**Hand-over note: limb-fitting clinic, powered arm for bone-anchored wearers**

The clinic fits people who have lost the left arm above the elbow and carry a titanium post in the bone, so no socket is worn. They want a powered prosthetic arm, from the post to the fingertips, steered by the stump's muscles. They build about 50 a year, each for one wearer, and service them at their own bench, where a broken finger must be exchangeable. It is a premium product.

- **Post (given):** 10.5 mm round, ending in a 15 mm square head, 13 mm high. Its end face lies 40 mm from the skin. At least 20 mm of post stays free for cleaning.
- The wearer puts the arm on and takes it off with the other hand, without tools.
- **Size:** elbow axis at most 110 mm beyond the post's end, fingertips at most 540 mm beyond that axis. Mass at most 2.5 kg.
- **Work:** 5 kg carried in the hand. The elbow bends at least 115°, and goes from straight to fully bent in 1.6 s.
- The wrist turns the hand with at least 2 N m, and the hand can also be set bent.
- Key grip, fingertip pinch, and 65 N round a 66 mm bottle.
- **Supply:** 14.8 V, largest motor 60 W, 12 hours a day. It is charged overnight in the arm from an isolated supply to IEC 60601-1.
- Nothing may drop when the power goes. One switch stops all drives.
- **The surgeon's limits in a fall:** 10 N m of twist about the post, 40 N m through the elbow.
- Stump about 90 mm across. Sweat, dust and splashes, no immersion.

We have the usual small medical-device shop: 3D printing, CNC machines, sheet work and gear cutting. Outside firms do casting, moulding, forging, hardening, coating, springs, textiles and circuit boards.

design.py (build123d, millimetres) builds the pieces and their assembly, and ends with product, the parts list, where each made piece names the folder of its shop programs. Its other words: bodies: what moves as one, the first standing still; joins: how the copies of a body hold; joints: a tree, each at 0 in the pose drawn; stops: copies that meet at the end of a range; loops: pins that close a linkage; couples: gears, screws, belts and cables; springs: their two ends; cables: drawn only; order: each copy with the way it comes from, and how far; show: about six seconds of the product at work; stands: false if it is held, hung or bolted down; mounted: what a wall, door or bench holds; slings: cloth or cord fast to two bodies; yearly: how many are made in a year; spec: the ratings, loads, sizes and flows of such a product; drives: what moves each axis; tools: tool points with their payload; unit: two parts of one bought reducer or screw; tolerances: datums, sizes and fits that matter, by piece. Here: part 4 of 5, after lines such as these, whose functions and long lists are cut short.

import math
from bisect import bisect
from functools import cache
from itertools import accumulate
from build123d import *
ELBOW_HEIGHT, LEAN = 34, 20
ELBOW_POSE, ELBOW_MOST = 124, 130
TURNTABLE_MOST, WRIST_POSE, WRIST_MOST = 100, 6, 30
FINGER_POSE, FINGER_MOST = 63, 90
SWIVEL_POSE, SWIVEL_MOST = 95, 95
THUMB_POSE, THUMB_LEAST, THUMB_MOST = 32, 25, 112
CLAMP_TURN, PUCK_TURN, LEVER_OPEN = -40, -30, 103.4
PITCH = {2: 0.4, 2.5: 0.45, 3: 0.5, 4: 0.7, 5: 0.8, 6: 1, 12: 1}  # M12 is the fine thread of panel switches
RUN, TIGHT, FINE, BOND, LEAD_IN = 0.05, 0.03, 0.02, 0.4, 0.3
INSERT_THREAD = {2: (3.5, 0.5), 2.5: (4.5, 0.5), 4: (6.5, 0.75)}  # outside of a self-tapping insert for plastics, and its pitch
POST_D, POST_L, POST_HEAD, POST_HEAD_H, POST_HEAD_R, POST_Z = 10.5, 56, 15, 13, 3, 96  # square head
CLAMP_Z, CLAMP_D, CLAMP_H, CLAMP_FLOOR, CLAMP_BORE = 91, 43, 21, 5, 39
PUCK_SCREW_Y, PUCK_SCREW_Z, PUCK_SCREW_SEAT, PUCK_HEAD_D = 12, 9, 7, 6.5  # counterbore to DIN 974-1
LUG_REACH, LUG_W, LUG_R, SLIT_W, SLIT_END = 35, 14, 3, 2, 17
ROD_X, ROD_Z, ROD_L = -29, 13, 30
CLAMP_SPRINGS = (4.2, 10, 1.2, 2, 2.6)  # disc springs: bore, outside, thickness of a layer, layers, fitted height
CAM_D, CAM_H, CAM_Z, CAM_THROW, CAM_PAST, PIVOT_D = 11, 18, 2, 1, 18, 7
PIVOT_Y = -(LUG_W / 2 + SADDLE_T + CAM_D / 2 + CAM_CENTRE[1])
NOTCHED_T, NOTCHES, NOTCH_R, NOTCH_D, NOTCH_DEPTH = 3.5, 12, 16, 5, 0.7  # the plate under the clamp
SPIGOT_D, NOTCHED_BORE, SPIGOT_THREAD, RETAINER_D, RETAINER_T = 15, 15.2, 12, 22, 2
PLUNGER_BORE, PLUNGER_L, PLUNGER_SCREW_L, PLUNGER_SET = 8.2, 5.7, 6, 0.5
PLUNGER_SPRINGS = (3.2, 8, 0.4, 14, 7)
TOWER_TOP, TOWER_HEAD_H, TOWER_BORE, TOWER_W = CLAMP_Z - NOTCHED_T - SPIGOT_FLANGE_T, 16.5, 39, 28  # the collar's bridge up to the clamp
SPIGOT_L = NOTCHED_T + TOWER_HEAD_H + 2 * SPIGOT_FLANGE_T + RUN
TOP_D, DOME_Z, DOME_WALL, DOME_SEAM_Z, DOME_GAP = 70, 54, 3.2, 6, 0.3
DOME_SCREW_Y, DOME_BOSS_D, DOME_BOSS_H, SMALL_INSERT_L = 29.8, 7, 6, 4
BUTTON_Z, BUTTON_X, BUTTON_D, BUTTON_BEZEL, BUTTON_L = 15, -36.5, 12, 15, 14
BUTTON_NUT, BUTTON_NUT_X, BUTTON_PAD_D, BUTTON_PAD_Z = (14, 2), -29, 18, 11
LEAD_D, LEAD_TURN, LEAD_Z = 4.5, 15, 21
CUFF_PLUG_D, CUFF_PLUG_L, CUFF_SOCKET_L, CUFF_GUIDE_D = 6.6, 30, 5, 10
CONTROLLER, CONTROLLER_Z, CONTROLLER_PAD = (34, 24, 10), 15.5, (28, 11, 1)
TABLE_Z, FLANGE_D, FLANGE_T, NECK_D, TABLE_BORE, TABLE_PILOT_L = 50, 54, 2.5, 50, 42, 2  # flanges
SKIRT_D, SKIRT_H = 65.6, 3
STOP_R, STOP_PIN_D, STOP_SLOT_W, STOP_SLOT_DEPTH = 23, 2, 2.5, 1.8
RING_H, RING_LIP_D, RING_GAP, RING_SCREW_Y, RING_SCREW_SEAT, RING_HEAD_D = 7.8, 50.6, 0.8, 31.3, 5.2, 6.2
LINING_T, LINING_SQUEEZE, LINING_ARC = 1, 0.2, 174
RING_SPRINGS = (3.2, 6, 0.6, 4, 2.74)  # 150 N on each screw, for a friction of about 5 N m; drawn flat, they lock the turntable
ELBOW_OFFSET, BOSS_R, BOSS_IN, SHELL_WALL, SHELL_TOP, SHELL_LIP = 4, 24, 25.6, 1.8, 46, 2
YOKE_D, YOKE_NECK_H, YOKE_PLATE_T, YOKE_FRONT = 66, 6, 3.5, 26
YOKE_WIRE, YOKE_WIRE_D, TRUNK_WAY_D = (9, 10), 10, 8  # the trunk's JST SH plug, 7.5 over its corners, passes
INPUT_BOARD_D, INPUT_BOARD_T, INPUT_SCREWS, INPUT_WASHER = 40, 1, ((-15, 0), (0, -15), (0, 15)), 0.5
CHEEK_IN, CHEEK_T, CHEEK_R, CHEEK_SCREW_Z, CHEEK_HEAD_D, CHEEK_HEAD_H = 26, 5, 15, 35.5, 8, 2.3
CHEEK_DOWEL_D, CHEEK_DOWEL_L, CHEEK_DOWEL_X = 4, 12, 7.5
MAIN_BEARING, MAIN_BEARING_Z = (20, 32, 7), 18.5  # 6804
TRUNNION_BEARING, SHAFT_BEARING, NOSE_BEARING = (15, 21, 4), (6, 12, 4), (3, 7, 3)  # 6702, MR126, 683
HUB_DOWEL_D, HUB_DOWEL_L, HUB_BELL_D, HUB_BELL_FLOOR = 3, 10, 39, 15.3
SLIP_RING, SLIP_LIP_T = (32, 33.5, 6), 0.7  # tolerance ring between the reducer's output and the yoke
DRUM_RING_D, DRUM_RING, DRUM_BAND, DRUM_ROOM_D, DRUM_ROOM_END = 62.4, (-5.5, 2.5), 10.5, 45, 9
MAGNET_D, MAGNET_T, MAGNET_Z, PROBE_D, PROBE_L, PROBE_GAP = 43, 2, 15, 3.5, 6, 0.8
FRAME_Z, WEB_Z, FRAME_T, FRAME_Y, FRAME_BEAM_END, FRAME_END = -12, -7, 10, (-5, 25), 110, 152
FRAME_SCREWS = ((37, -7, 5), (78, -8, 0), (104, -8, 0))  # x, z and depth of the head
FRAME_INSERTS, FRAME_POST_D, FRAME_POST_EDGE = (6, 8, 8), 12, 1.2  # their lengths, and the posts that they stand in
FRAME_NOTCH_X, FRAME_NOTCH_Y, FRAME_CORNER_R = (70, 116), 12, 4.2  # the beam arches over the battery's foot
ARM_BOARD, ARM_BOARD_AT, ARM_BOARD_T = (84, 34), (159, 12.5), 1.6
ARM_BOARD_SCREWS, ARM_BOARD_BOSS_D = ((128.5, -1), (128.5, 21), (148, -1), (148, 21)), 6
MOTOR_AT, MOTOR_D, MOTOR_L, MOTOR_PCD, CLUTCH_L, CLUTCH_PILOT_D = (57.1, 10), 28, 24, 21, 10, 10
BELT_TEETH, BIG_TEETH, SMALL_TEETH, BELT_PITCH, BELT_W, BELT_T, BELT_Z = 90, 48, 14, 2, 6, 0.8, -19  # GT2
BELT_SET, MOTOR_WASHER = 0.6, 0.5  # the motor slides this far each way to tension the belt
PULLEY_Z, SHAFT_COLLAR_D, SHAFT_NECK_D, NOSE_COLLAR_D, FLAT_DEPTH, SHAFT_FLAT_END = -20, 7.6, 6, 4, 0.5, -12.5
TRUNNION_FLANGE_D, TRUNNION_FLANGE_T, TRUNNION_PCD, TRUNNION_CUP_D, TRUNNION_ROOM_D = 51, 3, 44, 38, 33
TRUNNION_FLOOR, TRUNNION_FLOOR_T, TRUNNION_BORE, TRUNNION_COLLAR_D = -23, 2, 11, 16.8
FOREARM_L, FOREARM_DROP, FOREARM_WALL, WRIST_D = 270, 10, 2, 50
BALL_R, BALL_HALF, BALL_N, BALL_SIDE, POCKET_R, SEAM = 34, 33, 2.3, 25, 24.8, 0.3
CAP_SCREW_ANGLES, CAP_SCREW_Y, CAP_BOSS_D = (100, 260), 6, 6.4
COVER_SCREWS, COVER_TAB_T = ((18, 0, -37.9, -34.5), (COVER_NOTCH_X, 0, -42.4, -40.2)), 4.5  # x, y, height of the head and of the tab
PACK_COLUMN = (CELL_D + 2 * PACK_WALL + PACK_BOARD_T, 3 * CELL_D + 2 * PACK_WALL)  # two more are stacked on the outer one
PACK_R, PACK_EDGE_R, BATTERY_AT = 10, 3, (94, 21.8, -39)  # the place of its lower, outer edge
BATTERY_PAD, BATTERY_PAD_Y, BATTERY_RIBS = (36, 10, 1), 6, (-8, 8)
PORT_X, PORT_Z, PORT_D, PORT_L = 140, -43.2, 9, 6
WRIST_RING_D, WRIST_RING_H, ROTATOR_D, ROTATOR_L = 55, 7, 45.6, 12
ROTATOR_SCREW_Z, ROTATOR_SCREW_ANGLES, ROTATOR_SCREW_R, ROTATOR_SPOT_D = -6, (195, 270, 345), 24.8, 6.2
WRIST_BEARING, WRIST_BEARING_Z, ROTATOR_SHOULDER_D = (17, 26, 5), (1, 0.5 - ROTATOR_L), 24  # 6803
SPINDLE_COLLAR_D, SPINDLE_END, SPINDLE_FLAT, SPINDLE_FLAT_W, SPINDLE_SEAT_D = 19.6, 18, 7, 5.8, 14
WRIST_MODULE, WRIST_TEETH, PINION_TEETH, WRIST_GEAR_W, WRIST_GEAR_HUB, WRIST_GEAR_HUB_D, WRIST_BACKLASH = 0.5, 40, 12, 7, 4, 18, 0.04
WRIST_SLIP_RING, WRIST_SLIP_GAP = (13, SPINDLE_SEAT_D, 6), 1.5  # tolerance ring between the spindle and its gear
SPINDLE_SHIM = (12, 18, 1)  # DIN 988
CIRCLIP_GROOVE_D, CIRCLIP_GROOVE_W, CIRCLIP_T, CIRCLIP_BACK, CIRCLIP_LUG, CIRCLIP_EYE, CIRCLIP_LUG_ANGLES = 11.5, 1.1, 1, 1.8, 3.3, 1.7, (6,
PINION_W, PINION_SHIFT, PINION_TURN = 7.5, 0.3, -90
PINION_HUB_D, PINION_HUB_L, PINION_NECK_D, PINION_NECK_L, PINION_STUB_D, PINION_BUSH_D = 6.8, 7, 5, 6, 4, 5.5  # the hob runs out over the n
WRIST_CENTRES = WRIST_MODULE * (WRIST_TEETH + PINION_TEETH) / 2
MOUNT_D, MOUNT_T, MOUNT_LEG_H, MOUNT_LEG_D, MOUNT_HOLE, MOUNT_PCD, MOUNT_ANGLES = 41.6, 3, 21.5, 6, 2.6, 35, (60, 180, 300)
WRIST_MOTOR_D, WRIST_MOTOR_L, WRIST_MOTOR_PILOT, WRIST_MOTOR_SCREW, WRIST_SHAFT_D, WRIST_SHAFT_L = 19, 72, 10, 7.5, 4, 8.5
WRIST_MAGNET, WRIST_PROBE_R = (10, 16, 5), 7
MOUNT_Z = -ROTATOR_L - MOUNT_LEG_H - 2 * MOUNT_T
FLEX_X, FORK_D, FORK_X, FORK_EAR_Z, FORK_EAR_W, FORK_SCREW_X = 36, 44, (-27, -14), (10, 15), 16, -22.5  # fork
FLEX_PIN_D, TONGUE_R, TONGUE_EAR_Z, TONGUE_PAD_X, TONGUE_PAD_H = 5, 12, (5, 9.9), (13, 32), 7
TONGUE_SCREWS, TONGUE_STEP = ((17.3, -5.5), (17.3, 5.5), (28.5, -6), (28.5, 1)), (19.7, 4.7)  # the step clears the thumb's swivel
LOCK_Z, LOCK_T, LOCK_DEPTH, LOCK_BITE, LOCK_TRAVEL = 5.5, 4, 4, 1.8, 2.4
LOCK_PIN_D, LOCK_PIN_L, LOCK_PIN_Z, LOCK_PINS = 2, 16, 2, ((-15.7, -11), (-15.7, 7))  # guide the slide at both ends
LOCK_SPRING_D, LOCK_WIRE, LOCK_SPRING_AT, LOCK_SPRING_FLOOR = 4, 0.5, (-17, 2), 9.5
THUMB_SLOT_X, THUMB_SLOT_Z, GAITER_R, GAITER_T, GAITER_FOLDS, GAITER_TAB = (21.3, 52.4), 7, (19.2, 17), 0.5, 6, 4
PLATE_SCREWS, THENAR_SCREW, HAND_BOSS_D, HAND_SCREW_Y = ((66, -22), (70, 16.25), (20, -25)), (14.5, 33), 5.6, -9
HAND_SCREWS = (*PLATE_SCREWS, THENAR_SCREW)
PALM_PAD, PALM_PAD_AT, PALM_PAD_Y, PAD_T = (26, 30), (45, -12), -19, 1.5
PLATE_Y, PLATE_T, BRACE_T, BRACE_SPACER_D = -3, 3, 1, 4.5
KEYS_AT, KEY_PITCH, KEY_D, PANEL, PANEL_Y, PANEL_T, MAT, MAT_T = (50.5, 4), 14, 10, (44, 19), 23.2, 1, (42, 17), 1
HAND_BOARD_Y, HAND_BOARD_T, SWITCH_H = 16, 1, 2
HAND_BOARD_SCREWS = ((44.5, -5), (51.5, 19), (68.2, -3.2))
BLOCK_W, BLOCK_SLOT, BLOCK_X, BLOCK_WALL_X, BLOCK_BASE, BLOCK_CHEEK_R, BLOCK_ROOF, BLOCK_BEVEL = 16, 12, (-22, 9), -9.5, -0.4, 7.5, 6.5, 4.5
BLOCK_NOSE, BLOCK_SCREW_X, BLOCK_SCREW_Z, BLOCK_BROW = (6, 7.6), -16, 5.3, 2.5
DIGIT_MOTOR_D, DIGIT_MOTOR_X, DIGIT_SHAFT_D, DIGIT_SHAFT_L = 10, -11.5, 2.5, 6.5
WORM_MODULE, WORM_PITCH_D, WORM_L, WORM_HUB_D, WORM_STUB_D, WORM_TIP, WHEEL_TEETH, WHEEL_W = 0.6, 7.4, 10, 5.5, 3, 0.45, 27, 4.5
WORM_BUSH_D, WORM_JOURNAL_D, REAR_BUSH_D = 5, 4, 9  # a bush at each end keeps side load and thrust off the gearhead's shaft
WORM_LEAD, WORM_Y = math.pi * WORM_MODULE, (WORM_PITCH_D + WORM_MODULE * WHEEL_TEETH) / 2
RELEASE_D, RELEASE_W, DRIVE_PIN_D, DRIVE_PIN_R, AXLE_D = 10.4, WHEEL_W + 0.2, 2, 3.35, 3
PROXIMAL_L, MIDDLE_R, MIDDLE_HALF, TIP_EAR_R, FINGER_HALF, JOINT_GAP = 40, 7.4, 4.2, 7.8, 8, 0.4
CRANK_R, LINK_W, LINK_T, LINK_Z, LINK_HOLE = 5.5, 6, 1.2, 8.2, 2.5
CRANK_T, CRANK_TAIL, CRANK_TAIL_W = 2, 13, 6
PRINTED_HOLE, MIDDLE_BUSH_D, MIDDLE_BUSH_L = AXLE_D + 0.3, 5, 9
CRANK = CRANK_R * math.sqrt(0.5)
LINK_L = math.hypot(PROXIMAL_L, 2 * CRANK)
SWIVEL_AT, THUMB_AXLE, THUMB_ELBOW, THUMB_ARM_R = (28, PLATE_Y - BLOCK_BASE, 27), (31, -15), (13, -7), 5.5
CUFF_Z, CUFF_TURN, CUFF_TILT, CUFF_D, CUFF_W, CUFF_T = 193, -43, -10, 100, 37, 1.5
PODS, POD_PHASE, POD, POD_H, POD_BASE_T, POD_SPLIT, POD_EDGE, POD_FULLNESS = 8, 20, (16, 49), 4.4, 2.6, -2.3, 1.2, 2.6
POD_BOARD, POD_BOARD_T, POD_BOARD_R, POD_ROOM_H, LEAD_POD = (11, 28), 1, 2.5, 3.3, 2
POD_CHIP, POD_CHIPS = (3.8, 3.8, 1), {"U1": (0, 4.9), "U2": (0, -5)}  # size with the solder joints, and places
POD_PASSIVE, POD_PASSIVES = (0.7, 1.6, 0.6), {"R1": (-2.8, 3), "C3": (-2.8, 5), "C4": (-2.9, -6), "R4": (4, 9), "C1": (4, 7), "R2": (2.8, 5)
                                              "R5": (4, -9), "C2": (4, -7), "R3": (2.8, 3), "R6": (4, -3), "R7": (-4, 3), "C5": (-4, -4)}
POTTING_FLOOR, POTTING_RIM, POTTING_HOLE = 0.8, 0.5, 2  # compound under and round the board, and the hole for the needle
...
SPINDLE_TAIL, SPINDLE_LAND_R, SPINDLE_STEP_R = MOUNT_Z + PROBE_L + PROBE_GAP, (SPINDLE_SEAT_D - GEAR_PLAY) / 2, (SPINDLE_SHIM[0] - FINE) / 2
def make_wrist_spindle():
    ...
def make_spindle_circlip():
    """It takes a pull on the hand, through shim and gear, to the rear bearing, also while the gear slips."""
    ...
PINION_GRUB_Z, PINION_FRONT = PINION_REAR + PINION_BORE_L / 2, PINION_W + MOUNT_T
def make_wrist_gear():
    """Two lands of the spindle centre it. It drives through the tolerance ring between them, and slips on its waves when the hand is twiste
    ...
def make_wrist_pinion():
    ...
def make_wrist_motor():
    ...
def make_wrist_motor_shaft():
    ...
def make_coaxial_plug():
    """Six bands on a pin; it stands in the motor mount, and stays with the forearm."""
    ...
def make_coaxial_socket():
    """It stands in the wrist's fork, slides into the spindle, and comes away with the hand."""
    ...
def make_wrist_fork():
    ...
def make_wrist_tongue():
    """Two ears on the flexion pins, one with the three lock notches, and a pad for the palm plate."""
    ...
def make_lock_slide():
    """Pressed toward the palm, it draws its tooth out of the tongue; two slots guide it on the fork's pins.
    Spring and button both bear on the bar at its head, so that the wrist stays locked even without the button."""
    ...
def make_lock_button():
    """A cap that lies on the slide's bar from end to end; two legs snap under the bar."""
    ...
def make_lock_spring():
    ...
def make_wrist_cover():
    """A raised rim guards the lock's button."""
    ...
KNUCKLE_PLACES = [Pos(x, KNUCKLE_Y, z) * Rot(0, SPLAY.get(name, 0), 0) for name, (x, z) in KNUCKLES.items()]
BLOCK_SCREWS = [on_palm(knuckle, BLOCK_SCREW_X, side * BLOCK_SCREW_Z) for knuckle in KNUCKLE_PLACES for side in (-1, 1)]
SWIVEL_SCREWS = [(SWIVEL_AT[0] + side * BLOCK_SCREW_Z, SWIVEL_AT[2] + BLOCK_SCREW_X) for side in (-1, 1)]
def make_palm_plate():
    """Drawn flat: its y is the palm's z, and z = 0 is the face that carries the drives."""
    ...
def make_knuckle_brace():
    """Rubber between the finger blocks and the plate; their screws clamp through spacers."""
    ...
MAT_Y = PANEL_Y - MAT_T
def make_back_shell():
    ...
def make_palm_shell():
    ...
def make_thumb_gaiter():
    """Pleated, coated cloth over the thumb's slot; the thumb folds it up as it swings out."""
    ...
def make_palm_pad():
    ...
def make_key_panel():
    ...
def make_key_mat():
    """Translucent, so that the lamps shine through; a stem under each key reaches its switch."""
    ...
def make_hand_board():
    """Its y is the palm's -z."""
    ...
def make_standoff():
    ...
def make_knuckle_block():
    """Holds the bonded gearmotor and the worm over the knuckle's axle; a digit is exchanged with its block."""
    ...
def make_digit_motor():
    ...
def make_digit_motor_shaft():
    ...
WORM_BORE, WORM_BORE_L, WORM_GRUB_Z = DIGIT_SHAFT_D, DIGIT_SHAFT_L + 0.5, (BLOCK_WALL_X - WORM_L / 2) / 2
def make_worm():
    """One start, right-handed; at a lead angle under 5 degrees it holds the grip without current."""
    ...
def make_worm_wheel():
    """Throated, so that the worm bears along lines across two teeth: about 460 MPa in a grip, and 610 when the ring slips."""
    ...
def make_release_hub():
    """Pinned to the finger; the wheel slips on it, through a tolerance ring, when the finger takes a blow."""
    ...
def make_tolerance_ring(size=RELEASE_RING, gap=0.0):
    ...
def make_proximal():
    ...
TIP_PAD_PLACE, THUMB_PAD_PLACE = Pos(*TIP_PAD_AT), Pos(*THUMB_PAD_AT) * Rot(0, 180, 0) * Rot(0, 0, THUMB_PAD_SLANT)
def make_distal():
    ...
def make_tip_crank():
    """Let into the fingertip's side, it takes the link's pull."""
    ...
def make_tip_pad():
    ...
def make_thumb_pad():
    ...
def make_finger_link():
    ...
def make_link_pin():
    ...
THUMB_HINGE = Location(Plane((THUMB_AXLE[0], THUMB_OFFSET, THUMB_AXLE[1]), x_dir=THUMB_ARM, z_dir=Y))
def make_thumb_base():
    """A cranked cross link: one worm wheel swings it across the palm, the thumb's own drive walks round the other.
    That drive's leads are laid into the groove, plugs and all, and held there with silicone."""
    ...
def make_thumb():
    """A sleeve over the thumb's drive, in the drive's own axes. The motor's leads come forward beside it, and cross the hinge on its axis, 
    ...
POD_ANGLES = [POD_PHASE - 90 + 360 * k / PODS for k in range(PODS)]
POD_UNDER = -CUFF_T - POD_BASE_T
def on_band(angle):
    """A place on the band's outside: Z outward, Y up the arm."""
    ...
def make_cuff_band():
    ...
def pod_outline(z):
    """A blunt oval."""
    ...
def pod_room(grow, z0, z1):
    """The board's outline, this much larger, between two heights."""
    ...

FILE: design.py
def make_pod_cap(nose=False):
    with BuildPart() as cap:
        extrude(pod_outline(POD_SPLIT), POD_H - POD_SPLIT, dir=Z)
        chamfer(cap.faces().sort_by(Axis.Z)[-1].edges(), POD_EDGE)
        if nose:
            add(rod(LEAD_D + 2.4, (0, -LEAD_NOSE_END, LEAD_NOSE_Z), Y, 14))
            add(rod(LEAD_D + 0.1, (0, -LEAD_NOSE_END, LEAD_NOSE_Z), Y, 12), mode=CUT)
            add(brick((-LEAD_SLOT_W / 2, LEAD_SLOT_W / 2), (-BAND_ROOM_W / 2, 0), (POD_SPLIT, LEAD_NOSE_Z)), mode=CUT)
        add(rod(CUFF_D, (0, -BAND_ROOM_W / 2, -CUFF_D / 2), Y, BAND_ROOM_W), mode=CUT)
        add(pod_room(POTTING_RIM, -1, POD_ROOM_H), mode=CUT)
    return cap.part


def make_lead_cap():
    return make_pod_cap(nose=True)


def make_pod_base():
    with BuildPart() as base:
        extrude(pod_outline(POD_UNDER), -POD_UNDER, dir=Z)
        add(rod(CUFF_D - 2 * CUFF_T, (0, -FAR / 2, -CUFF_D / 2), Y, FAR), mode=KEEP)
        with GridLocations(0, CUFF_W + 10, 1, 2):
            add(brick((-10, 10), (-5, 5), (POD_SPLIT, 1)), mode=CUT)
        add(brick((-10, 10), (-RIBBON_W / 2, RIBBON_W / 2), (POD_UNDER + 1.1, 1)), mode=CUT)
        with GridLocations(0, ELECTRODE_PITCH, 1, 2):
            Cylinder((ELECTRODE_NECK_D + BOND) / 2, FAR, mode=CUT)
        Cylinder(POTTING_HOLE / 2, FAR, mode=CUT)
    return base.part


def make_pod_board():
    with BuildPart() as board:
        with BuildSketch():
            RectangleRounded(*POD_BOARD, POD_BOARD_R)
            with GridLocations(0, ELECTRODE_PITCH, 1, 2):
                Circle(1.1, mode=CUT)
        extrude(amount=POD_BOARD_T)
    return board.part


ELECTRODE_DOME = ((0, -ELECTRODE_H), (2, -ELECTRODE_H), (3.5, 0.6 - ELECTRODE_H), (ELECTRODE_D / 2, -0.5), (ELECTRODE_D / 2, 0))
ELECTRODE_NECK_L, ELECTRODE_NUT = POTTING_FLOOR - POD_UNDER, (2, 4, 1)
ELECTRODE = (*ELECTRODE_DOME, (ELECTRODE_NECK_D / 2, 0), (ELECTRODE_NECK_D / 2, ELECTRODE_NECK_L), (1, ELECTRODE_NECK_L), (1, ELECTRODE_L, LEAD_IN), (0, ELECTRODE_L))
REFERENCE_RISE = POD_BASE_T - 0.2  # it has no pod under it, and so needs a taller head to reach as far in as the others
REFERENCE_ELECTRODE = (*ELECTRODE_DOME[:-1], (ELECTRODE_D / 2, REFERENCE_RISE), (1, REFERENCE_RISE), (1, REFERENCE_RISE + REFERENCE_L, LEAD_IN),
                       (0, REFERENCE_RISE + REFERENCE_L))


def make_electrode(corners=ELECTRODE):
    with BuildPart() as electrode:
        revolve(profile(*corners), Axis.Z)
    return electrode.part


def make_reference_electrode():
    """Its stud is plain: the lead is soldered on, and it is bonded into the band."""
    return make_electrode(REFERENCE_ELECTRODE)


def make_pod_potting():
    """Injected when the leads are soldered and the cap is on. It shuts board, joints and nuts in on all sides and plugs the band's holes,
    so that only insulated leads and the electrodes come out to the damp cloth."""
    with BuildPart() as potting:
        add(pod_room(POTTING_RIM, -1, POD_ROOM_H))
        add(rod(CUFF_D, (0, -FAR / 2, -CUFF_D / 2), Y, FAR), mode=CUT)
        add(rod(RIBBON_HOLE, (0, 0, POTTING_FLOOR), -Z, POTTING_FLOOR + CUFF_T))
        with GridLocations(0, ELECTRODE_PITCH, 1, 2):
            add(rod(ELECTRODE_NECK_D + BOND, (0, 0, POTTING_FLOOR), -Z, POTTING_FLOOR + CUFF_T))
            add([Pos(0, 0, POD_UNDER) * make_electrode(), Pos(0, 0, POTTING_FLOOR + POD_BOARD_T) * nut(*ELECTRODE_NUT)], mode=CUT)
        add(pod_room(0, POTTING_FLOOR, POTTING_FLOOR + POD_BOARD_T), mode=CUT)
        for size, places in ((POD_CHIP, POD_CHIPS), (POD_PASSIVE, POD_PASSIVES)):
            with Locations(Plane.XY.offset(POTTING_FLOOR + POD_BOARD_T)), Locations(*places.values()):
                Box(*size, align=MIN, mode=CUT)
    return potting.part


# ---------------------------------------------------------------- standard parts

CAP_HEAD, BUTTON_HEAD, KEY = {2: 3.8, 2.5: 4.5, 3: 5.5, 4: 7, 5: 8.5}, {2.5: (4.7, 1.4), 3: (5.7, 1.65), 4: (7.6, 2.2), 6: (10.5, 3.3)}, {2: 1.5, 2.5: 2, 3: 2.5, 4: 3, 5: 4}


def screw(d, length, head, top, key, depth):
    """A screw from the corners of its head, with a hexagon socket."""
    with BuildPart() as part:
        revolve(profile((0, -length), (d / 2, -length, 0.12 * d), *head, (0, top)), Axis.Z)
        with BuildSketch(Plane.XY.offset(top)):
            RegularPolygon(key / 2, 6, major_radius=False)
        extrude(amount=-depth, mode=CUT)
    return part.part


def cap_screw(d, length):
    return screw(d, length, ((d / 2, 0), (CAP_HEAD[d] / 2, 0), (CAP_HEAD[d] / 2, d, 0.1 * d)), d, KEY[d], 0.55 * d)


def button_screw(d, length):
    across_head, high = BUTTON_HEAD[d]
    head = ((d / 2, 0), (across_head / 2, 0), (across_head / 2, 0.15 * high), (0.42 * across_head, 0.55 * high), (0.24 * across_head, high))
    return screw(d, length, head, high, 0.6 * d, 0.6 * high)


def sunk_screw(d, length):
    return screw(d, length, ((d / 2, -0.62 * d), (1.12 * d, 0)), 0, 0.6 * d, 0.44 * d)


def set_screw(d, length):
    return screw(d, length, ((d / 2, 0),), 0, d / 2, 0.6 * d)


def tapping_screw(d, length):
    with BuildPart() as part:
        revolve(profile((0, -length), (0.2, -length), (d / 2, 0.8 * d - length), (d / 2, 0), (0.95 * d, 0), (0.95 * d, 0.83 * d, 0.3 * d), (0, 0.83 * d)), Axis.Z)
        with Locations((0, 0, 0.83 * d), Location((0, 0, 0.83 * d), (0, 0, 90))):
            Box(d, 0.2 * d, 0.8 * d, mode=CUT)
    return part.part


def sleeve(bore, outside, z0, z1, edge=0.0):
    """Washers, pins, threaded rod and the rings of bearings."""
    with BuildPart() as part:
        rim = [(outside / 2, z, edge) if edge else (outside / 2, z) for z in (z0, z1)]
        revolve(profile((bore / 2, z0), *rim, (bore / 2, z1)), Axis.Z)
    return part.part


def insert(d, length):
    return sleeve(d, INSERT_THREAD[d][0], -length, 0, 0.2)


def disc_springs(bore, outside, thick, layers, high):
    """A stack as fitted, on z = 0: the layers face each other in turn, and its ends bear on their inner rims."""
    step, land = high / layers, 0.2
    with BuildPart() as stack:
        add(sleeve(bore, outside, 0, high))
        for k in range(layers + 1):
            mouth, root = (bore / 2, outside / 2 - land) if k % 2 else (outside / 2, bore / 2 + 2 * land)
            revolve(profile((root, k * step), (mouth, (k + 1) * step - thick), (mouth, (k - 1) * step + thick)), Axis.Z, mode=CUT)
    return stack.part


def bearing(bore, outside, width):
    """The inner and the outer ring."""
    split_d = bore + 0.32 * (outside - bore)
    with BuildPart() as inner:
        revolve(profile((bore / 2, 0, 0.2), (split_d / 2, 0), (split_d / 2, width), (bore / 2, width, 0.2)), Axis.Z)
    return inner.part, sleeve(split_d + 0.1, outside, 0, width, 0.3)


def nut(d, flats, high, dome=0.0):
    with BuildPart() as part:
        with BuildSketch():
            RegularPolygon(flats / 2, 6, major_radius=False)
        extrude(amount=high)
        if dome:
            Cylinder(0.47 * flats, dome - 0.47 * flats, align=MIN)
            with Locations((0, 0, dome - 0.47 * flats)):
                Sphere(0.47 * flats - 0.01)
        Cylinder(d / 2, 0.6 * dome or high, align=MIN, mode=CUT)
    return part.part


# ---------------------------------------------------------------- where the links stand

def crank_angle(knuckle):
    """How far the link bends the middle joint at this angle of the knuckle."""
    gap = Vector(*polar(CRANK_R, 45 + knuckle)) - Vector(PROXIMAL_L, 0)
    spread = math.degrees(math.acos((CRANK_R ** 2 + gap.length ** 2 - LINK_L ** 2) / (2 * CRANK_R * gap.length)))
    return 315 - math.degrees(math.atan2(gap.Y, gap.X)) - spread


def link_place(knuckle):
    pin = Rot(0, 0, -knuckle) * Pos(PROXIMAL_L, 0, 0) * Rot(0, 0, -crank_angle(knuckle)) * Pos(CRANK, -CRANK, 0)
    return Location(Plane((CRANK, CRANK, LINK_Z), x_dir=pin.position - (CRANK, CRANK, 0), z_dir=Z))


ARM = Pos(0, 0, ELBOW_HEIGHT) * Rot(0, -LEAN, 0)
HUMERUS = ARM * Pos(ELBOW_OFFSET, 0, 0)
CUFF = HUMERUS * Pos(0, 0, CUFF_Z) * Rot(0, 0, CUFF_TURN) * Rot(CUFF_TILT, 0, 0)
POD_PLACES = [CUFF * on_band(angle) for angle in POD_ANGLES]
REFERENCE = CUFF * on_band(REFERENCE_ANGLE)
POST = HUMERUS * Pos(0, 0, POST_Z) * Rot(0, 0, PUCK_TURN)
PUCKS = [POST * Pos(0, 0, CLAMP_Z + CLAMP_FLOOR - POST_Z) * Rot(0, 0, turn) for turn in (0, 180)]
CLAMP = HUMERUS * Pos(0, 0, CLAMP_Z) * Rot(0, 0, CLAMP_TURN)
LEVER = CLAMP * Pos(ROD_X, PIVOT_Y, CAM_Z)
ADAPTER = HUMERUS * Pos(0, 0, DOME_Z)
TABLE = HUMERUS * Pos(0, 0, TABLE_Z)
TOWER_SIDE = ADAPTER * Rot(0, 0, LEAD_TURN) * Location(Plane.YZ.offset(TOWER_W / 2))
CUFF_SOCKET = TOWER_SIDE * Pos(0, LEAD_Z, CONTROLLER_PAD[2] + CONTROLLER[2] - CUFF_SOCKET_L)
INPUT = TABLE * Pos(0, 0, INPUT_WASHER - YOKE_NECK_H)
CHEEKS = ARM * Rot(90, 0, 0)
FORE = ARM * forearm_at(ELBOW_POSE)
DRIVE = FORE * Rot(-90, 0, 0)
MOTOR, GUARD = DRIVE * Pos(*MOTOR_AT), DRIVE * Rot(0, 0, BELT_ANGLE)
MAIN_BOARD = DRIVE * Pos(*ARM_BOARD_AT, FRAME_Z + FRAME_T)
WRIST = FORE * Pos(FOREARM_L, 0, -FOREARM_DROP) * Rot(0, 90, 0)
GEARING = WRIST * Rot(0, 0, PINION_TURN)
WRIST_MOTOR, WRIST_PROBE = GEARING * Pos(WRIST_CENTRES, 0, MOUNT_Z), GEARING * Pos(-WRIST_PROBE_R, 0, MOUNT_Z)
PINION_PLACE = GEARING * Pos(WRIST_CENTRES, 0, GEAR_END + (WRIST_GEAR_W - PINION_W) / 2)
PALM = FORE * Pos(FOREARM_L + FLEX_X, 0, -FOREARM_DROP) * Rot(-WRIST_POSE, 0, 0)
NOSE = PALM * Pos(-FLEX_X, 0, 0) * Rot(0, 90, 0)
UP, DOWN = Rot(-90, 0, 0), Rot(90, 0, 0)  # a flat piece that faces the back of the hand, or the palm
FINGER_BLOCKS = [PALM * knuckle for knuckle in KNUCKLE_PLACES]
FINGERS = [block * Rot(0, 0, -FINGER_POSE) for block in FINGER_BLOCKS]
TIPS = [finger * Pos(PROXIMAL_L, 0, 0) * Rot(0, 0, -crank_angle(FINGER_POSE)) for finger in FINGERS]
SWIVEL_BLOCK = PALM * Pos(*SWIVEL_AT) * Rot(0, -90, 0)
THUMB_BASE = SWIVEL_BLOCK * Rot(0, 0, -SWIVEL_POSE)

THUMB_BLOCK = THUMB_BASE * Location(Plane(THUMB_HINGE.position, x_dir=-X.rotate(Axis.Y, THUMB_POSE), z_dir=Y))
BLOCKS = [*FINGER_BLOCKS, SWIVEL_BLOCK, THUMB_BLOCK]
DRIVEN = [*FINGERS, THUMB_BASE, THUMB_BASE * THUMB_HINGE]
WORMS = [block * Pos(0, WORM_Y, 0) * Rot(0, 90, 0) for block in BLOCKS]

if __name__ == "__main__":
    main_inner, main_outer = bearing(*MAIN_BEARING)
    trunnion_inner, trunnion_outer = bearing(*TRUNNION_BEARING)
    shaft_inner, shaft_outer = bearing(*SHAFT_BEARING)
    nose_inner, nose_outer = bearing(*NOSE_BEARING)
    wrist_inner, wrist_outer = bearing(*WRIST_BEARING)
    puck, plunger, pod_cap, pod_base, pod_board, electrode = make_puck_half(), make_plunger(), make_pod_cap(), make_pod_base(), make_pod_board(), make_electrode()
    block, digit_motor, digit_shaft, worm, wheel = make_knuckle_block(), make_digit_motor(), make_digit_motor_shaft(), make_worm(), make_worm_wheel()
    hub, tolerance_ring, proximal, distal, tip_pad = make_release_hub(), make_tolerance_ring(), make_proximal(), make_distal(), make_tip_pad()
    link, link_pin, tip_crank, standoff, potting = make_finger_link(), make_link_pin(), make_tip_crank(), make_standoff(), make_pod_potting()
    m2_nut, m2_cap, m2_sunk, m2_grub, washer = nut(*ELECTRODE_NUT), cap_screw(2, 4), sunk_screw(2, 6), set_screw(2, 2), sleeve(2.7, 6, 0, INPUT_WASHER)
    board_screw, block_screw, long_screw, rotator_screw = button_screw(2.5, 5), sunk_screw(2.5, 8), cap_screw(2.5, 20), button_screw(3, 6)
    m3_long, cheek_screw, tail_screw = cap_screw(3, 14), button_screw(4, 10), cap_screw(4, 25)
    hub_screw, cup_screw, spline_screw, wave_screw, trunnion_screw = cap_screw(3, 10), cap_screw(4, 6), button_screw(3, 20), sunk_screw(3, 8), cap_screw(3, 8)
    tail_insert, cover_insert, hand_screw, shell_screw = insert(4, FRAME_INSERTS[1]), insert(2.5, SMALL_INSERT_L), tapping_screw(2.2, 13), sunk_screw(2, 5)
    flex_pin, axle, drive_pin = sleeve(0, FLEX_PIN_D, 0, 10, 0.4), sleeve(0, AXLE_D, 0, BLOCK_W, 0.3), sleeve(1.2, DRIVE_PIN_D, -5, 5, 0.2)
    hub_dowel, cheek_dowel = sleeve(0, HUB_DOWEL_D, -HUB_DOWEL_L, 0, 0.3), sleeve(0, CHEEK_DOWEL_D, -CHEEK_DOWEL_L, 0, 0.4)
    rear_bush, brace_spacer = sleeve(WORM_JOURNAL_D, REAR_BUSH_D - FINE, DIGIT_MOTOR_X, BLOCK_WALL_X, 0.2), sleeve(2.7, BRACE_SPACER_D, 0, BRACE_T)
    middle_bush, mount_screw = sleeve(AXLE_D + TIGHT, MIDDLE_BUSH_D, -MIDDLE_BUSH_L / 2, MIDDLE_BUSH_L / 2, 0.2), cap_screw(2.5, 35)
    worm_bush = sleeve(WORM_STUB_D, WORM_BUSH_D + TIGHT, BLOCK_NOSE[0], BLOCK_X[1], 0.2)
    spigot_bush, ring_lining, plunger_springs, ring_springs = make_spigot_bush(), make_ring_lining(), disc_springs(*PLUNGER_SPRINGS), disc_springs(*RING_SPRINGS)
    plunger_screw, dome_insert, angle_probe, lock_pin = set_screw(6, PLUNGER_SCREW_L), insert(2, SMALL_INSERT_L), make_angle_probe(), sleeve(0, LOCK_PIN_D, 0, LOCK_PIN_L, 0.2)

    assembly = Compound(children=[
        POST * Pos(0, 0, POST_L) * make_fixture(),  # Fixture-1
        POST * make_abutment(),  # Abutment-1
        POST * along((0, 0, 5), -Z) * cap_screw(5, 80),  # Abutment screw-1
        *[place * puck for place in PUCKS],  # Puck half
        *[place * along((PUCK_SCREW_SEAT, PUCK_SCREW_Y, PUCK_SCREW_Z), X) * m3_long for place in PUCKS],  # Puck screw
        CLAMP * make_clamp_body(),  # Clamp body-1
        LEVER * make_lever(),  # Lever-1
        LEVER * make_lever_pivot(),  # Lever pivot-1
        CLAMP * along((ROD_X, PIVOT_Y - 1.6, ROD_Z), -Y) * sleeve(0, 4, -ROD_L, 0, 0.4),  # Clamp rod-1
        CLAMP * Pos(ROD_X, -LUG_W / 2, ROD_Z) * make_cam_saddle(),  # Cam saddle-1
        CLAMP * along((ROD_X, LUG_W / 2, ROD_Z), Y) * disc_springs(*CLAMP_SPRINGS),  # Clamp springs-1
        CLAMP * along((ROD_X, LUG_W / 2 + CLAMP_SPRINGS[-1], ROD_Z), Y) * nut(4, 7, 3.2, 8),  # Clamp nut-1
        POST * Pos(0, 0, CLAMP_Z - NOTCHED_T - POST_Z) * make_notched_ring(),  # Notched ring-1
        *[CLAMP * Pos(x, y, CLAMP_FLOOR) * trunnion_screw for x, y in PUCK_KEYS],  # Release screw
        *[TABLE * Pos(x, y, PLUNGER_TIP) * plunger for x, y in PLUNGERS],  # Plunger
        *[TABLE * Pos(x, y, PLUNGER_SEAT) * plunger_springs for x, y in PLUNGERS],  # Plunger springs
        *[TABLE * along((x, y, PLUNGER_SEAT - PLUNGER_SCREW_L), -Z) * plunger_screw for x, y in PLUNGERS],  # Plunger screw
        *[TABLE * along((0, 0, z), Z * side) * spigot_bush for z, side in ((TOWER_H, 1), (TOWER_ROOF, -1))],  # Spigot bush
        CLAMP * along((0, 0, -SPIGOT_L), -Z) * sleeve(6.6, RETAINER_D, 0, RETAINER_T),  # Spigot washer-1
        CLAMP * along((0, 0, -SPIGOT_L - RETAINER_T), -Z) * button_screw(6, 12),  # Spigot screw-1
        ADAPTER * make_adapter_dome(),  # Adapter dome-1
        *[ADAPTER * along((x, y, SKIRT_H), -Z) * dome_insert for x, y in DOME_SCREWS],  # Dome insert
        *[ADAPTER * along((x, y, 0), -Z) * m2_sunk for x, y in DOME_SCREWS],  # Dome screw
        ADAPTER * along((BUTTON_X, 0, BUTTON_Z), -X) * make_power_button(),  # Power button-1
        ADAPTER * along((BUTTON_NUT_X, 0, BUTTON_Z), X) * Rot(0, 0, 30) * nut(BUTTON_D, *BUTTON_NUT),  # Button nut-1
        CUFF_SOCKET * make_cuff_plug(),  # Cuff plug-1
        TOWER_SIDE * Pos(0, CONTROLLER_Z + (CONTROLLER[1] - CONTROLLER_PAD[1]) / 2) * make_controller_pad(),  # Controller pad-1
        TOWER_SIDE * Pos(0, CONTROLLER_Z, CONTROLLER_PAD[2]) * make_signal_controller(),  # Signal controller-1
        TABLE * make_collar(),  # Collar-1

        CUFF * make_cuff_band(),  # Cuff band-1
        *[pod * pod_base for pod in POD_PLACES],  # Pod base
        *[pod * Pos(0, 0, POTTING_FLOOR) * pod_board for pod in POD_PLACES],  # Pod board
        *[pod * potting for pod in POD_PLACES],  # Pod potting
        *[pod * pod_cap for k, pod in enumerate(POD_PLACES) if k != LEAD_POD],  # Pod cap
        POD_PLACES[LEAD_POD] * make_lead_cap(),  # Lead cap-1
        *[pod * Pos(0, side * ELECTRODE_PITCH / 2, POD_UNDER) * electrode for pod in POD_PLACES for side in (-1, 1)],  # Electrode
        *[pod * Pos(0, side * ELECTRODE_PITCH / 2, POTTING_FLOOR + POD_BOARD_T) * m2_nut for pod in POD_PLACES for side in (-1, 1)],  # Electrode nut
        REFERENCE * Pos(0, 0, POD_UNDER) * make_reference_electrode(),  # Reference electrode-1

        TABLE * make_front_ring(),  # Front ring-1
        TABLE * make_rear_ring(),  # Rear ring-1
        *[TABLE * Rot(0, 0, turn - LINING_ARC / 2) * ring_lining for turn in (180, 0)],  # Ring lining
        *[TABLE * along((RING_SCREW_SEAT, side * RING_SCREW_Y, 0), X) * ring_springs for side in (-1, 1)],  # Ring springs
        *[TABLE * along((RING_SCREW_SEAT + RING_SPRINGS[-1], side * RING_SCREW_Y, 0), X) * m3_long for side in (-1, 1)],  # Ring screw
        TABLE * make_yoke_head(),  # Yoke head-1
        TABLE * Pos(STOP_R, 0, -STOP_PIN_SUNK) * sleeve(0, STOP_PIN_D, 0, 6, 0.2),  # Stop pin-1
        TABLE * Pos(*YOKE_WIRE, YOKE_UNDER) * make_trunk_grommet(),  # Trunk grommet-1
        INPUT * make_input_board(),  # Input board-1
        *[INPUT * Pos(x, y, -INPUT_WASHER) * washer for x, y in INPUT_SCREWS],  # Board washer
        *[INPUT * Pos(x, y, INPUT_BOARD_T) * board_screw for x, y in INPUT_SCREWS],  # Board screw
        CHEEKS * Pos(0, 0, CHEEK_IN) * make_outer_cheek(),  # Outer cheek-1
        CHEEKS * Pos(0, 0, -CHEEK_IN) * make_inner_cheek(),  # Inner cheek-1
        *[CHEEKS * along((*CHEEK_SCREW, side * (CHEEK_IN + CHEEK_T - CHEEK_HEAD_H)), Z * side) * cheek_screw for side in (1, -1)],  # Cheek screw
        *[CHEEKS * along((x, y, side * (CHEEK_IN + CHEEK_T)), Z * side) * cheek_dowel for side in (1, -1) for x, y in CHEEK_DOWELS],  # Cheek dowel
        ARM * make_outer_shell(),  # Outer shell-1
        ARM * make_inner_shell(),  # Inner shell-1
        *[HUMERUS * Pos(x, y, SHELL_TOP) * shell_screw for x, y in SHELL_SCREWS],  # Shell screw
        CHEEKS * make_output_hub(),  # Output hub-1
        CHEEKS * Pos(0, 0, SLIP_SEAT[0] + SLIP_RING[2] / 2) * make_tolerance_ring(SLIP_RING),  # Elbow tolerance ring-1
        CHEEKS * make_slip_drum(),  # Slip drum-1
        CHEEKS * Pos(0, 0, HUB_END) * make_drum_clip(),  # Drum clip-1
        CHEEKS * make_flexspline(),  # Flexspline-1
        *[CHEEKS * along((x, y, NOSE_Z), -Z) * cup_screw for x, y in CUP_SCREWS],  # Cup screw
        *[CHEEKS * Pos(x, y, CHEEK_IN + CHEEK_T) * hub_screw for x, y in HUB_SCREWS],  # Hub screw
        *[CHEEKS * Pos(x, y, CHEEK_IN + CHEEK_T) * hub_dowel for x, y in HUB_DOWELS],  # Hub dowel
        CHEEKS * Pos(0, 0, MAGNET_Z) * make_angle_magnet(),  # Angle magnet-1
        CHEEKS * Pos(0, 0, MAIN_BEARING_Z) * main_inner,  # Main bearing inner-1
        DRIVE * Pos(0, 0, MAIN_BEARING_Z) * main_outer,  # Main bearing outer-1
        DRIVE * Pos(0, 0, TRUNNION_END) * trunnion_inner,  # Trunnion bearing inner-1
        CHEEKS * Pos(0, 0, TRUNNION_END) * trunnion_outer,  # Trunnion bearing outer-1
        DRIVE * Pos(0, 0, WEB_Z - SHAFT_BEARING[2]) * shaft_inner,  # Shaft bearing inner-1
        DRIVE * Pos(0, 0, WEB_Z - SHAFT_BEARING[2]) * shaft_outer,  # Shaft bearing outer-1
        DRIVE * Pos(0, 0, NOSE_Z) * nose_inner,  # Nose bearing inner-1
        CHEEKS * Pos(0, 0, NOSE_Z) * nose_outer,  # Nose bearing outer-1

        DRIVE * make_drive_housing(),  # Drive housing-1
        DRIVE * make_circular_spline(),  # Circular spline-1
        DRIVE * make_wave_generator(),  # Wave generator-1
        DRIVE * make_input_shaft(),  # Input shaft-1
        *[DRIVE * along((x, y, FLANGE_Z), -Z) * wave_screw for x, y in WAVE_SCREWS],  # Wave screw
        DRIVE * along((MAGNET_D / 2 + PROBE_GAP, 0, MAGNET_Z), X) * angle_probe,  # Angle probe-1
        DRIVE * make_elbow_frame(),  # Elbow frame-1
        DRIVE * make_trunnion(),  # Trunnion-1
        DRIVE * sleeve(TRUNK_WAY_D, TRUNNION_BORE - RUN, TRUNNION_END, TRUNNION_FLOOR, 0.5),  # Trunnion liner-1
        *[DRIVE * along((x, y, FRAME_Z - TRUNNION_FLANGE_T), -Z) * trunnion_screw for x, y in TRUNNION_SCREWS],  # Trunnion screw
        *[DRIVE * Pos(x, y, DRUM_BAND) * spline_screw for x, y in SPLINE_SCREWS],  # Spline screw
        DRIVE * make_big_pulley(),  # Big pulley-1
        MOTOR * make_small_pulley(),  # Small pulley-1
        DRIVE * make_belt(),  # Belt-1
        GUARD * make_belt_guard(),  # Belt guard-1
        MOTOR * make_clutch_case(),  # Clutch case-1
        MOTOR * make_clutch_core(),  # Clutch core-1
        MOTOR * Pos(0, 0, MOTOR_Z) * make_elbow_stator(),  # Elbow stator-1
        MOTOR * Pos(0, 0, MOTOR_Z) * make_elbow_rotor(),  # Elbow rotor-1
        *[MOTOR * Pos(x, y, FRAME_Z - MOTOR_WASHER) * washer for x, y in MOTOR_SCREWS],  # Motor washer
        *[MOTOR * along((x, y, FRAME_Z - MOTOR_WASHER), -Z) * long_screw for x, y in MOTOR_SCREWS],  # Motor screw
        MAIN_BOARD * make_arm_board(),  # Arm board-1
        *[DRIVE * Pos(x, y, FRAME_Z + FRAME_T + ARM_BOARD_T) * board_screw for x, y in ARM_BOARD_SCREWS],  # Board screw
        FORE * make_forearm_shell(),  # Forearm shell-1
        FORE * along((*FRAME_SCREWS[0][:2], -FRAME_Y[0]), -Z) * insert(4, FRAME_INSERTS[0]),  # Frame insert-1
        *[FORE * along((x, y, -FRAME_Y[0]), -Z) * tail_insert for x, y, _ in FRAME_SCREWS[1:]],  # Tail insert
        FORE * along((*FRAME_SCREWS[0][:2], FRAME_SCREWS[0][2] - FRAME_Y[1]), -Z) * cap_screw(4, 30),  # Frame screw-1
        *[FORE * along((x, y, -FRAME_NOTCH_Y), -Z) * tail_screw for x, y, _ in FRAME_SCREWS[1:]],  # Tail screw
        FORE * make_elbow_cap(),  # Elbow cap-1
        *[FORE * along(*cap_screw_place(angle)) * block_screw for angle in CAP_SCREW_ANGLES],  # Cap screw
        FORE * make_battery_cover(),  # Battery cover-1
        FORE * Pos(*BATTERY_AT) * make_battery(),  # Battery-1
        FORE * Pos(BATTERY_AT[0], BATTERY_PAD_Y, BATTERY_AT[2] + PACK_COLUMN[1]) * make_battery_pad(),  # Battery pad-1
        *[FORE * along((x, y, tab), -Z) * cover_insert for x, y, _, tab in COVER_SCREWS],  # Cover insert
        *[FORE * along((x, y, head), -Z) * block_screw for x, y, head, _ in COVER_SCREWS],  # Cover screw
        FORE * Pos(PORT_X, 0, PORT_Z) * make_charge_port(),  # Charge port-1

        WRIST * make_rotator_housing(),  # Rotator housing-1
        *[WRIST * along(out * ROTATOR_SCREW_R + Z * ROTATOR_SCREW_Z, out) * rotator_screw for out in ROTATOR_SCREW_WAYS],  # Rotator screw
        *[WRIST * Pos(0, 0, z) * wrist_outer for z in WRIST_BEARING_Z],  # Wrist bearing outer
        *[NOSE * Pos(0, 0, z) * wrist_inner for z in WRIST_BEARING_Z],  # Wrist bearing inner
        NOSE * make_wrist_spindle(),  # Wrist spindle-1
        GEARING * Pos(0, 0, GEAR_END) * Rot(0, 0, 180 / WRIST_TEETH) * make_wrist_gear(),  # Wrist gear-1
        NOSE * Pos(0, 0, WRIST_SLIP_Z) * make_tolerance_ring(WRIST_SLIP_RING, WRIST_SLIP_GAP),  # Wrist tolerance ring-1
        NOSE * Pos(0, 0, SHIM_Z) * sleeve(*SPINDLE_SHIM[:2], 0, SPINDLE_SHIM[2]),  # Spindle shim-1
        GEARING * Pos(0, 0, SHIM_Z - CIRCLIP_T) * make_spindle_circlip(),  # Spindle circlip-1
        NOSE * Pos(0, 0, SPINDLE_TAIL) * sleeve(*WRIST_MAGNET[:2], 0, WRIST_MAGNET[2]),  # Wrist magnet-1
        WRIST_PROBE * angle_probe,  # Angle probe-2
        PINION_PLACE * make_wrist_pinion(),  # Wrist pinion-1
        PINION_PLACE * along((WRIST_SHAFT_D / 2 - FLAT_DEPTH + 2, 0, PINION_GRUB_Z), X) * m2_grub,  # Pinion grub-1
        GEARING * Pos(0, 0, -ROTATOR_L - MOUNT_T) * make_pinion_plate(),  # Pinion plate-1
        GEARING * Pos(WRIST_CENTRES, 0, -ROTATOR_L) * sleeve(PINION_STUB_D, PINION_BUSH_D + TIGHT, -MOUNT_T, 0, 0.2),  # Pinion bush-1
        GEARING * Pos(0, 0, MOUNT_Z) * make_motor_mount(),  # Motor mount-1
        *[GEARING * along((x, y, MOUNT_Z), -Z) * mount_screw for x, y in MOUNT_SCREWS],  # Mount screw
        WRIST_MOTOR * make_wrist_motor(),  # Wrist motor-1
        WRIST_MOTOR * make_wrist_motor_shaft(),  # Wrist motor shaft-1
        *[WRIST_MOTOR * Pos(0, side * WRIST_MOTOR_SCREW, MOUNT_T) * m2_sunk for side in (-1, 1)],  # Wrist motor screw
        WRIST * make_coaxial_plug(),  # Coaxial plug-1
        NOSE * make_coaxial_socket(),  # Coaxial socket-1

        PALM * make_wrist_fork(),  # Wrist fork-1
        PALM * along((FORK_SCREW_X, -SPINDLE_FLAT - 20, 0), -Y) * set_screw(5, 20),  # Coupling screw-1
        PALM * make_wrist_cover(),  # Wrist cover-1
        PALM * make_wrist_tongue(),  # Wrist tongue-1
        *[PALM * along((0, 0, side * TONGUE_EAR_Z[0]), Z * side) * flex_pin for side in (1, -1)],  # Flexion pin
        PALM * Pos(0, 0, LOCK_Z) * make_lock_slide(),  # Lock slide-1
        *[PALM * Pos(x, y, LOCK_PIN_Z) * lock_pin for x, y in LOCK_PINS],  # Lock pin
        PALM * make_lock_button(),  # Lock button-1
        PALM * along((LOCK_SPRING_AT[0], LOCK_SPRING_FLOOR, LOCK_SPRING_AT[1]), Y) * make_lock_spring(),  # Lock spring-1
        PALM * Pos(0, PLATE_Y, 0) * DOWN * make_palm_plate(),  # Palm plate-1
        *[PALM * Pos(x, PLATE_Y - PLATE_T, z) * DOWN * block_screw for x, z in TONGUE_SCREWS],  # Tongue screw
        PALM * Pos(0, PLATE_Y + BRACE_T, 0) * DOWN * make_knuckle_brace(),  # Knuckle brace-1
        *[PALM * Pos(x, PLATE_Y, z) * UP * brace_spacer for x, z in BLOCK_SCREWS],  # Brace spacer
        PALM * make_back_shell(),  # Back shell-1
        PALM * make_palm_shell(),  # Palm shell-1
        *[PALM * Pos(x, HAND_SCREW_Y, z) * DOWN * hand_screw for x, z in HAND_SCREWS],  # Hand screw
        PALM * Location(Plane((THUMB_SLOT_X[0] + SEAM, *SWIVEL_AT[1:]), x_dir=Z, z_dir=X)) * make_thumb_gaiter(),  # Thumb gaiter-1
        PALM * Pos(PALM_PAD_AT[0], PALM_PAD_Y, PALM_PAD_AT[1]) * DOWN * make_palm_pad(),  # Palm pad-1
        PALM * Pos(KEYS_AT[0], PANEL_Y, KEYS_AT[1]) * UP * make_key_panel(),  # Key panel-1
        PALM * Pos(KEYS_AT[0], MAT_Y, KEYS_AT[1]) * UP * make_key_mat(),  # Key mat-1
        PALM * Pos(0, HAND_BOARD_Y, 0) * UP * make_hand_board(),  # Hand board-1
        *[PALM * Pos(x, PLATE_Y, z) * UP * standoff for x, z in HAND_BOARD_SCREWS],  # Standoff
        *[PALM * Pos(x, HAND_BOARD_Y + HAND_BOARD_T, z) * UP * m2_cap for x, z in HAND_BOARD_SCREWS],  # Hand board screw

        *[place * block for place in BLOCKS],  # Knuckle block
        *[place * Pos(0, 0, DIGIT_MOTOR_X) * digit_motor for place in WORMS],  # Digit motor
        *[place * Pos(0, 0, DIGIT_MOTOR_X) * digit_shaft for place in WORMS],  # Digit motor shaft
        *[place * worm for place in WORMS],  # Worm
        *[place * along((DIGIT_SHAFT_D / 2 - FLAT_DEPTH + 2, 0, WORM_GRUB_Z), X) * m2_grub for place in WORMS],  # Worm grub
        *[place * rear_bush for place in WORMS],  # Rear bush
        *[place * worm_bush for place in WORMS],  # Worm bush
        *[place * Pos(0, 0, -WHEEL_W / 2) * Rot(0, 0, 90) * wheel for place in BLOCKS],  # Worm wheel
        *[place * tolerance_ring for place in DRIVEN],  # Tolerance ring
        *[place * Pos(0, 0, -RELEASE_W / 2) * hub for place in DRIVEN],  # Release hub
        *[place * Pos(side * DRIVE_PIN_R, 0, 0) * drive_pin for place in DRIVEN for side in (-1, 1)],  # Drive pin
        *[place * Pos(0, 0, -BLOCK_W / 2) * axle for place in BLOCKS],  # Knuckle axle
        *[PALM * Pos(x, PLATE_Y - PLATE_T, z) * DOWN * block_screw for x, z in (*BLOCK_SCREWS, *SWIVEL_SCREWS)],  # Block screw
        *[THUMB_BLOCK * Pos(BLOCK_SCREW_X, BLOCK_BASE - PLATE_T, side * BLOCK_SCREW_Z) * DOWN * block_screw for side in (-1, 1)],  # Block screw
        *[place * proximal for place in FINGERS],  # Proximal
        *[place * Pos(PROXIMAL_L, 0, 0) * middle_bush for place in FINGERS],  # Middle bush
        *[place * distal for place in TIPS],  # Distal
        *[place * Pos(0, 0, FINGER_HALF - CRANK_T) * tip_crank for place in TIPS],  # Tip crank
        *[place * Pos(0, 0, -FINGER_HALF) * axle for place in TIPS],  # Middle pin
        *[place * link_place(FINGER_POSE) * link for place in FINGER_BLOCKS],  # Finger link
        *[place * Pos(CRANK, CRANK, BLOCK_W / 2) * link_pin for place in FINGER_BLOCKS],  # Link pin
        *[place * Pos(CRANK, -CRANK, FINGER_HALF) * link_pin for place in TIPS],  # Link pin
        *[place * TIP_PAD_PLACE * tip_pad for place in TIPS],  # Tip pad
        THUMB_BLOCK * THUMB_PAD_PLACE * make_thumb_pad(),  # Thumb pad-1
        THUMB_BASE * make_thumb_base(),  # Thumb base-1
        THUMB_BLOCK * make_thumb(),  # Thumb-1
    ])


# ---------------------------------------------------------------- the product

def point(place, *at):
    return [round(v, 4) for v in (place * Pos(*at)).position] if at else [round(v, 4) for v in place.position]


def way(place, direction):
    return [round(v, 6) for v in (place * Pos(direction)).position - place.position]


def copies(name, first, last=None):
    """Copies 1 to first of a piece, or first to last."""
    return [f"{name}-{k}" for k in (range(first, last + 1) if last else range(1, first + 1))]


def ones(*names):
    return [f"{name}-1" for name in names]


def made(name, material, finish):
    return {name: {"folder": name.lower().replace(" ", "_"), "material": material, "finish": finish}}


def unit(name, material, finish, **parts):
    """A bought unit; each part's name has _ for a space, and its grams."""
    return {part.replace("_", " "): {"bought": name, "material": material, "finish": finish, "grams": grams} for part, grams in parts.items()}


def standard(name, *pieces, finish="stainless steel"):
    return {piece: {"bought": name, "finish": finish} for piece in pieces}


def dowel(d, length, **parts):
    return unit(f"hardened dowel pin ISO 8734 {d} x {length}", "bearing steel 100Cr6", "steel", **parts)


def thread(d, start, end, male=False):
    return {"male": male, "d": d, "pitch": PITCH[d], "from": list(start), "to": list(end)}


def self_tapping(d, length, **parts):
    """A brass insert that cuts its own thread in the nylon."""
    (outside, pitch), inside = INSERT_THREAD[d], thread(d, (0, 0, 0), (0, 0, -length))
    pieces = unit(f"self-tapping insert for plastics M{d} x {length}, {outside} x {pitch} outside", "brass C360", "brass", **parts)
    return {name: {**entry, "threads": [inside, {**inside, "male": True, "d": outside, "pitch": -pitch}]} for name, entry in pieces.items()}


NYLON, AL, AL7, STAINLESS, ALLOY = "PA12", "aluminium 6061-T6", "aluminium 7075-T6", "stainless steel 303", "alloy steel 42CrMo4"
IMPLANT, GEAR_STEEL = "titanium grade 5", "case-hardening steel 16MnCr5"
CARBON, MATT, SATIN, BRIGHT = "#171815 paint", "#202124 plastic", "#1c1c1e paint", "aluminium"

PIECES = {
    **unit("bone fixture 16 x 50 with hexagon socket, Ti-6Al-4V ELI", IMPLANT, "titanium", Fixture=33),
    **unit("skin abutment 10.5 with hexagon and square head, Ti-6Al-4V ELI", IMPLANT, "stainless steel", Abutment=28),
    **unit("abutment screw M5 x 80, Ti-6Al-4V ELI", IMPLANT, "titanium", Abutment_screw=8),
    **made("Puck half", "acetal (POM)", "#d9d6b8 plastic"), **standard("ISO4762 M3x14", "Puck screw"), **made("Clamp body", AL7, BRIGHT), **made("Lever", AL7, BRIGHT),
    **made("Lever pivot", STAINLESS, "stainless steel"), **made("Cam saddle", "acetal (POM)", "black plastic"),
    **standard("ROD M4x30", "Clamp rod"), **standard("DIN1587 M4", "Clamp nut"),
    **unit("disc springs DIN 2093 10 x 4.2 x 0.6, two against two, 2.9 free, 820 N at 2.6", "spring steel", "blackened steel", Clamp_springs=1.2),
    **made("Notched ring", "stainless steel 420", "stainless steel"), **standard("ISO4762 M3x8", "Release screw"), **made("Plunger", "stainless steel 420", "stainless steel"),
    **unit("disc springs DIN 2093 8 x 3.2 x 0.4, 14 in a row, 8.4 free, 130 N at 7", "spring steel", "blackened steel", Plunger_springs=1.9),
    **standard("ISO4026 M6x6", "Plunger screw"), **unit("flanged bush 15 x 17 x 5, lined with PTFE", "phosphor bronze", "bronze", Spigot_bush=3.2),
    **unit("washer DIN 440 6.6 x 22 x 2", "stainless steel 304", "stainless steel", Spigot_washer=5.5), **standard("ISO7380 M6x12", "Spigot screw"),
    **made("Adapter dome", NYLON, "#1d1d21 paint"), **self_tapping(2, SMALL_INSERT_L, Dome_insert=0.2), **standard("ISO10642 M2x6", "Dome screw"), **made("Collar", AL, BRIGHT),
    **unit("sealed latching push button M12 x 1, 24 V 0.2 A", "PC", "#2a2a30 plastic", Power_button=5),
    **unit("panel nut M12 x 1, 14 across flats", "brass C360", "nickel", Button_nut=1),
    **unit("keyed plug 6.6 mm in a steel shell, 4 contacts, with a moulded grip", "stainless steel 430", "#5d6a68 rubber", Cuff_plug=2.5), **made("Controller pad", "foam", "dark grey rubber"),
    **unit("muscle signal controller, 8 channels, 8.4 V 0.4 W, CAN, with a ring magnet in its socket", "ABS", "#30343c plastic", Signal_controller=14),
    **made("Cuff band", "fabric", "#8d8a88 fabric"), **made("Pod base", NYLON, MATT), **made("Pod cap", NYLON, MATT), **made("Lead cap", NYLON, MATT),
    **made("Pod board", "FR4", "green plastic"), **made("Electrode", "stainless steel 316", "stainless steel"),
    **made("Reference electrode", "stainless steel 316", "stainless steel"), **standard("ISO4035 M2", "Electrode nut"),
    **unit("soft two-part polyurethane potting compound, medical grade", "rubber PU", "dark grey rubber", Pod_potting=0.9),

    **made("Front ring", AL, SATIN), **made("Rear ring", AL, SATIN), **made("Ring lining", "cork", "#a9825a rubber"), **standard("ISO4762 M3x14", "Ring screw"),
    **unit("disc springs 6 x 3.2 x 0.3, 8 in four pairs, two against two, 3 free, 150 N at 2.74", "stainless spring steel 301", "blackened steel", Ring_springs=0.4),
    **made("Yoke head", AL7, BRIGHT), **dowel(STOP_PIN_D, 6, Stop_pin=0.15), **made("Input board", "FR4", "green plastic"),
    **unit("grommet 8 x 10 for a 3.5 wall", "rubber EPDM", "black rubber", Trunk_grommet=0.2), **unit("cable sleeve 8 x 11 x 7", "rubber EPDM", "black rubber", Trunnion_liner=0.4),
    **standard("NYLON M2.5", "Board washer", finish="white plastic"), **standard("ISO7380 M2.5x5", "Board screw"),
    **made("Outer cheek", AL7, BRIGHT), **made("Inner cheek", AL7, BRIGHT), **standard("ISO7380 M4x10", "Cheek screw"),
    **dowel(CHEEK_DOWEL_D, CHEEK_DOWEL_L, Cheek_dowel=1.2), **dowel(HUB_DOWEL_D, HUB_DOWEL_L, Hub_dowel=0.55),
    **made("Outer shell", NYLON, CARBON), **made("Inner shell", NYLON, CARBON), **standard("ISO10642 M2x5", "Shell screw"),
    **made("Output hub", AL7, BRIGHT), **standard("ISO4762 M3x10", "Hub screw"), **standard("ISO4762 M4x6", "Cup screw"), **standard("ISO7380 M3x20", "Spline screw"),
    **made("Slip drum", ALLOY, "blackened steel"), **standard("DIN6799 3.2", "Drum clip", finish="blackened steel"),
    **unit("tolerance ring 32 x 33.5 x 6, waves inward, greased, slips at 35 N m", "stainless spring steel 301", "stainless steel", Elbow_tolerance_ring=1.5),
    **unit("flat strain wave reducer, size 17, 120:1", ALLOY, "steel", Circular_spline=48, Flexspline=14, Wave_generator=38),
    **standard("ISO10642 M3x8", "Wave screw"), **standard("ISO4762 M3x8", "Trunnion screw"), **standard("ISO7089 M2.5", "Motor washer"),
    **unit("ring magnet 43 x 39.1 x 2, diametric", "steel C45", "nickel", Angle_magnet=4),
    **unit("Hall angle probe 3.5 mm, 3.3 V", "PBT-GF30", "black plastic", Angle_probe=0.3),
    **standard("BEARING 6804", "Main bearing inner", "Main bearing outer", finish="steel"),
    **unit("ball bearing 6702-2RS 15 x 21 x 4", "bearing steel 100Cr6", "steel", Trunnion_bearing_inner=1.3, Trunnion_bearing_outer=2.2),
    **unit("ball bearing MR126-2Z 6 x 12 x 4", "bearing steel 100Cr6", "steel", Shaft_bearing_inner=0.6, Shaft_bearing_outer=1.2),
    **standard("BEARING 683", "Nose bearing inner", "Nose bearing outer", finish="steel"),
    **made("Drive housing", AL7, BRIGHT), **made("Input shaft", AL7, BRIGHT), **made("Elbow frame", AL7, BRIGHT), **made("Trunnion", AL7, BRIGHT),
    **unit("GT2 pulley, 48 teeth, D bore 6", AL, BRIGHT, Big_pulley=13), **unit("GT2 pulley, 14 teeth, D bore 5", AL, BRIGHT, Small_pulley=1),
    **unit(f"GT2 belt, {BELT_TEETH} teeth, 6 wide", "rubber CR", "black rubber", Belt=1.5), **made("Belt guard", NYLON, MATT),
    **unit("roller no-back clutch 28 mm, holds 0.5 N m", "bearing steel 100Cr6", "blackened steel", Clutch_case=32.5, Clutch_core=8.5),
    **unit("brushless outer-rotor motor 28 x 24, 14.8 V 60 W, with Hall sensors", "electrical steel M270-35A", "copper", Elbow_stator=36, Elbow_rotor=22),
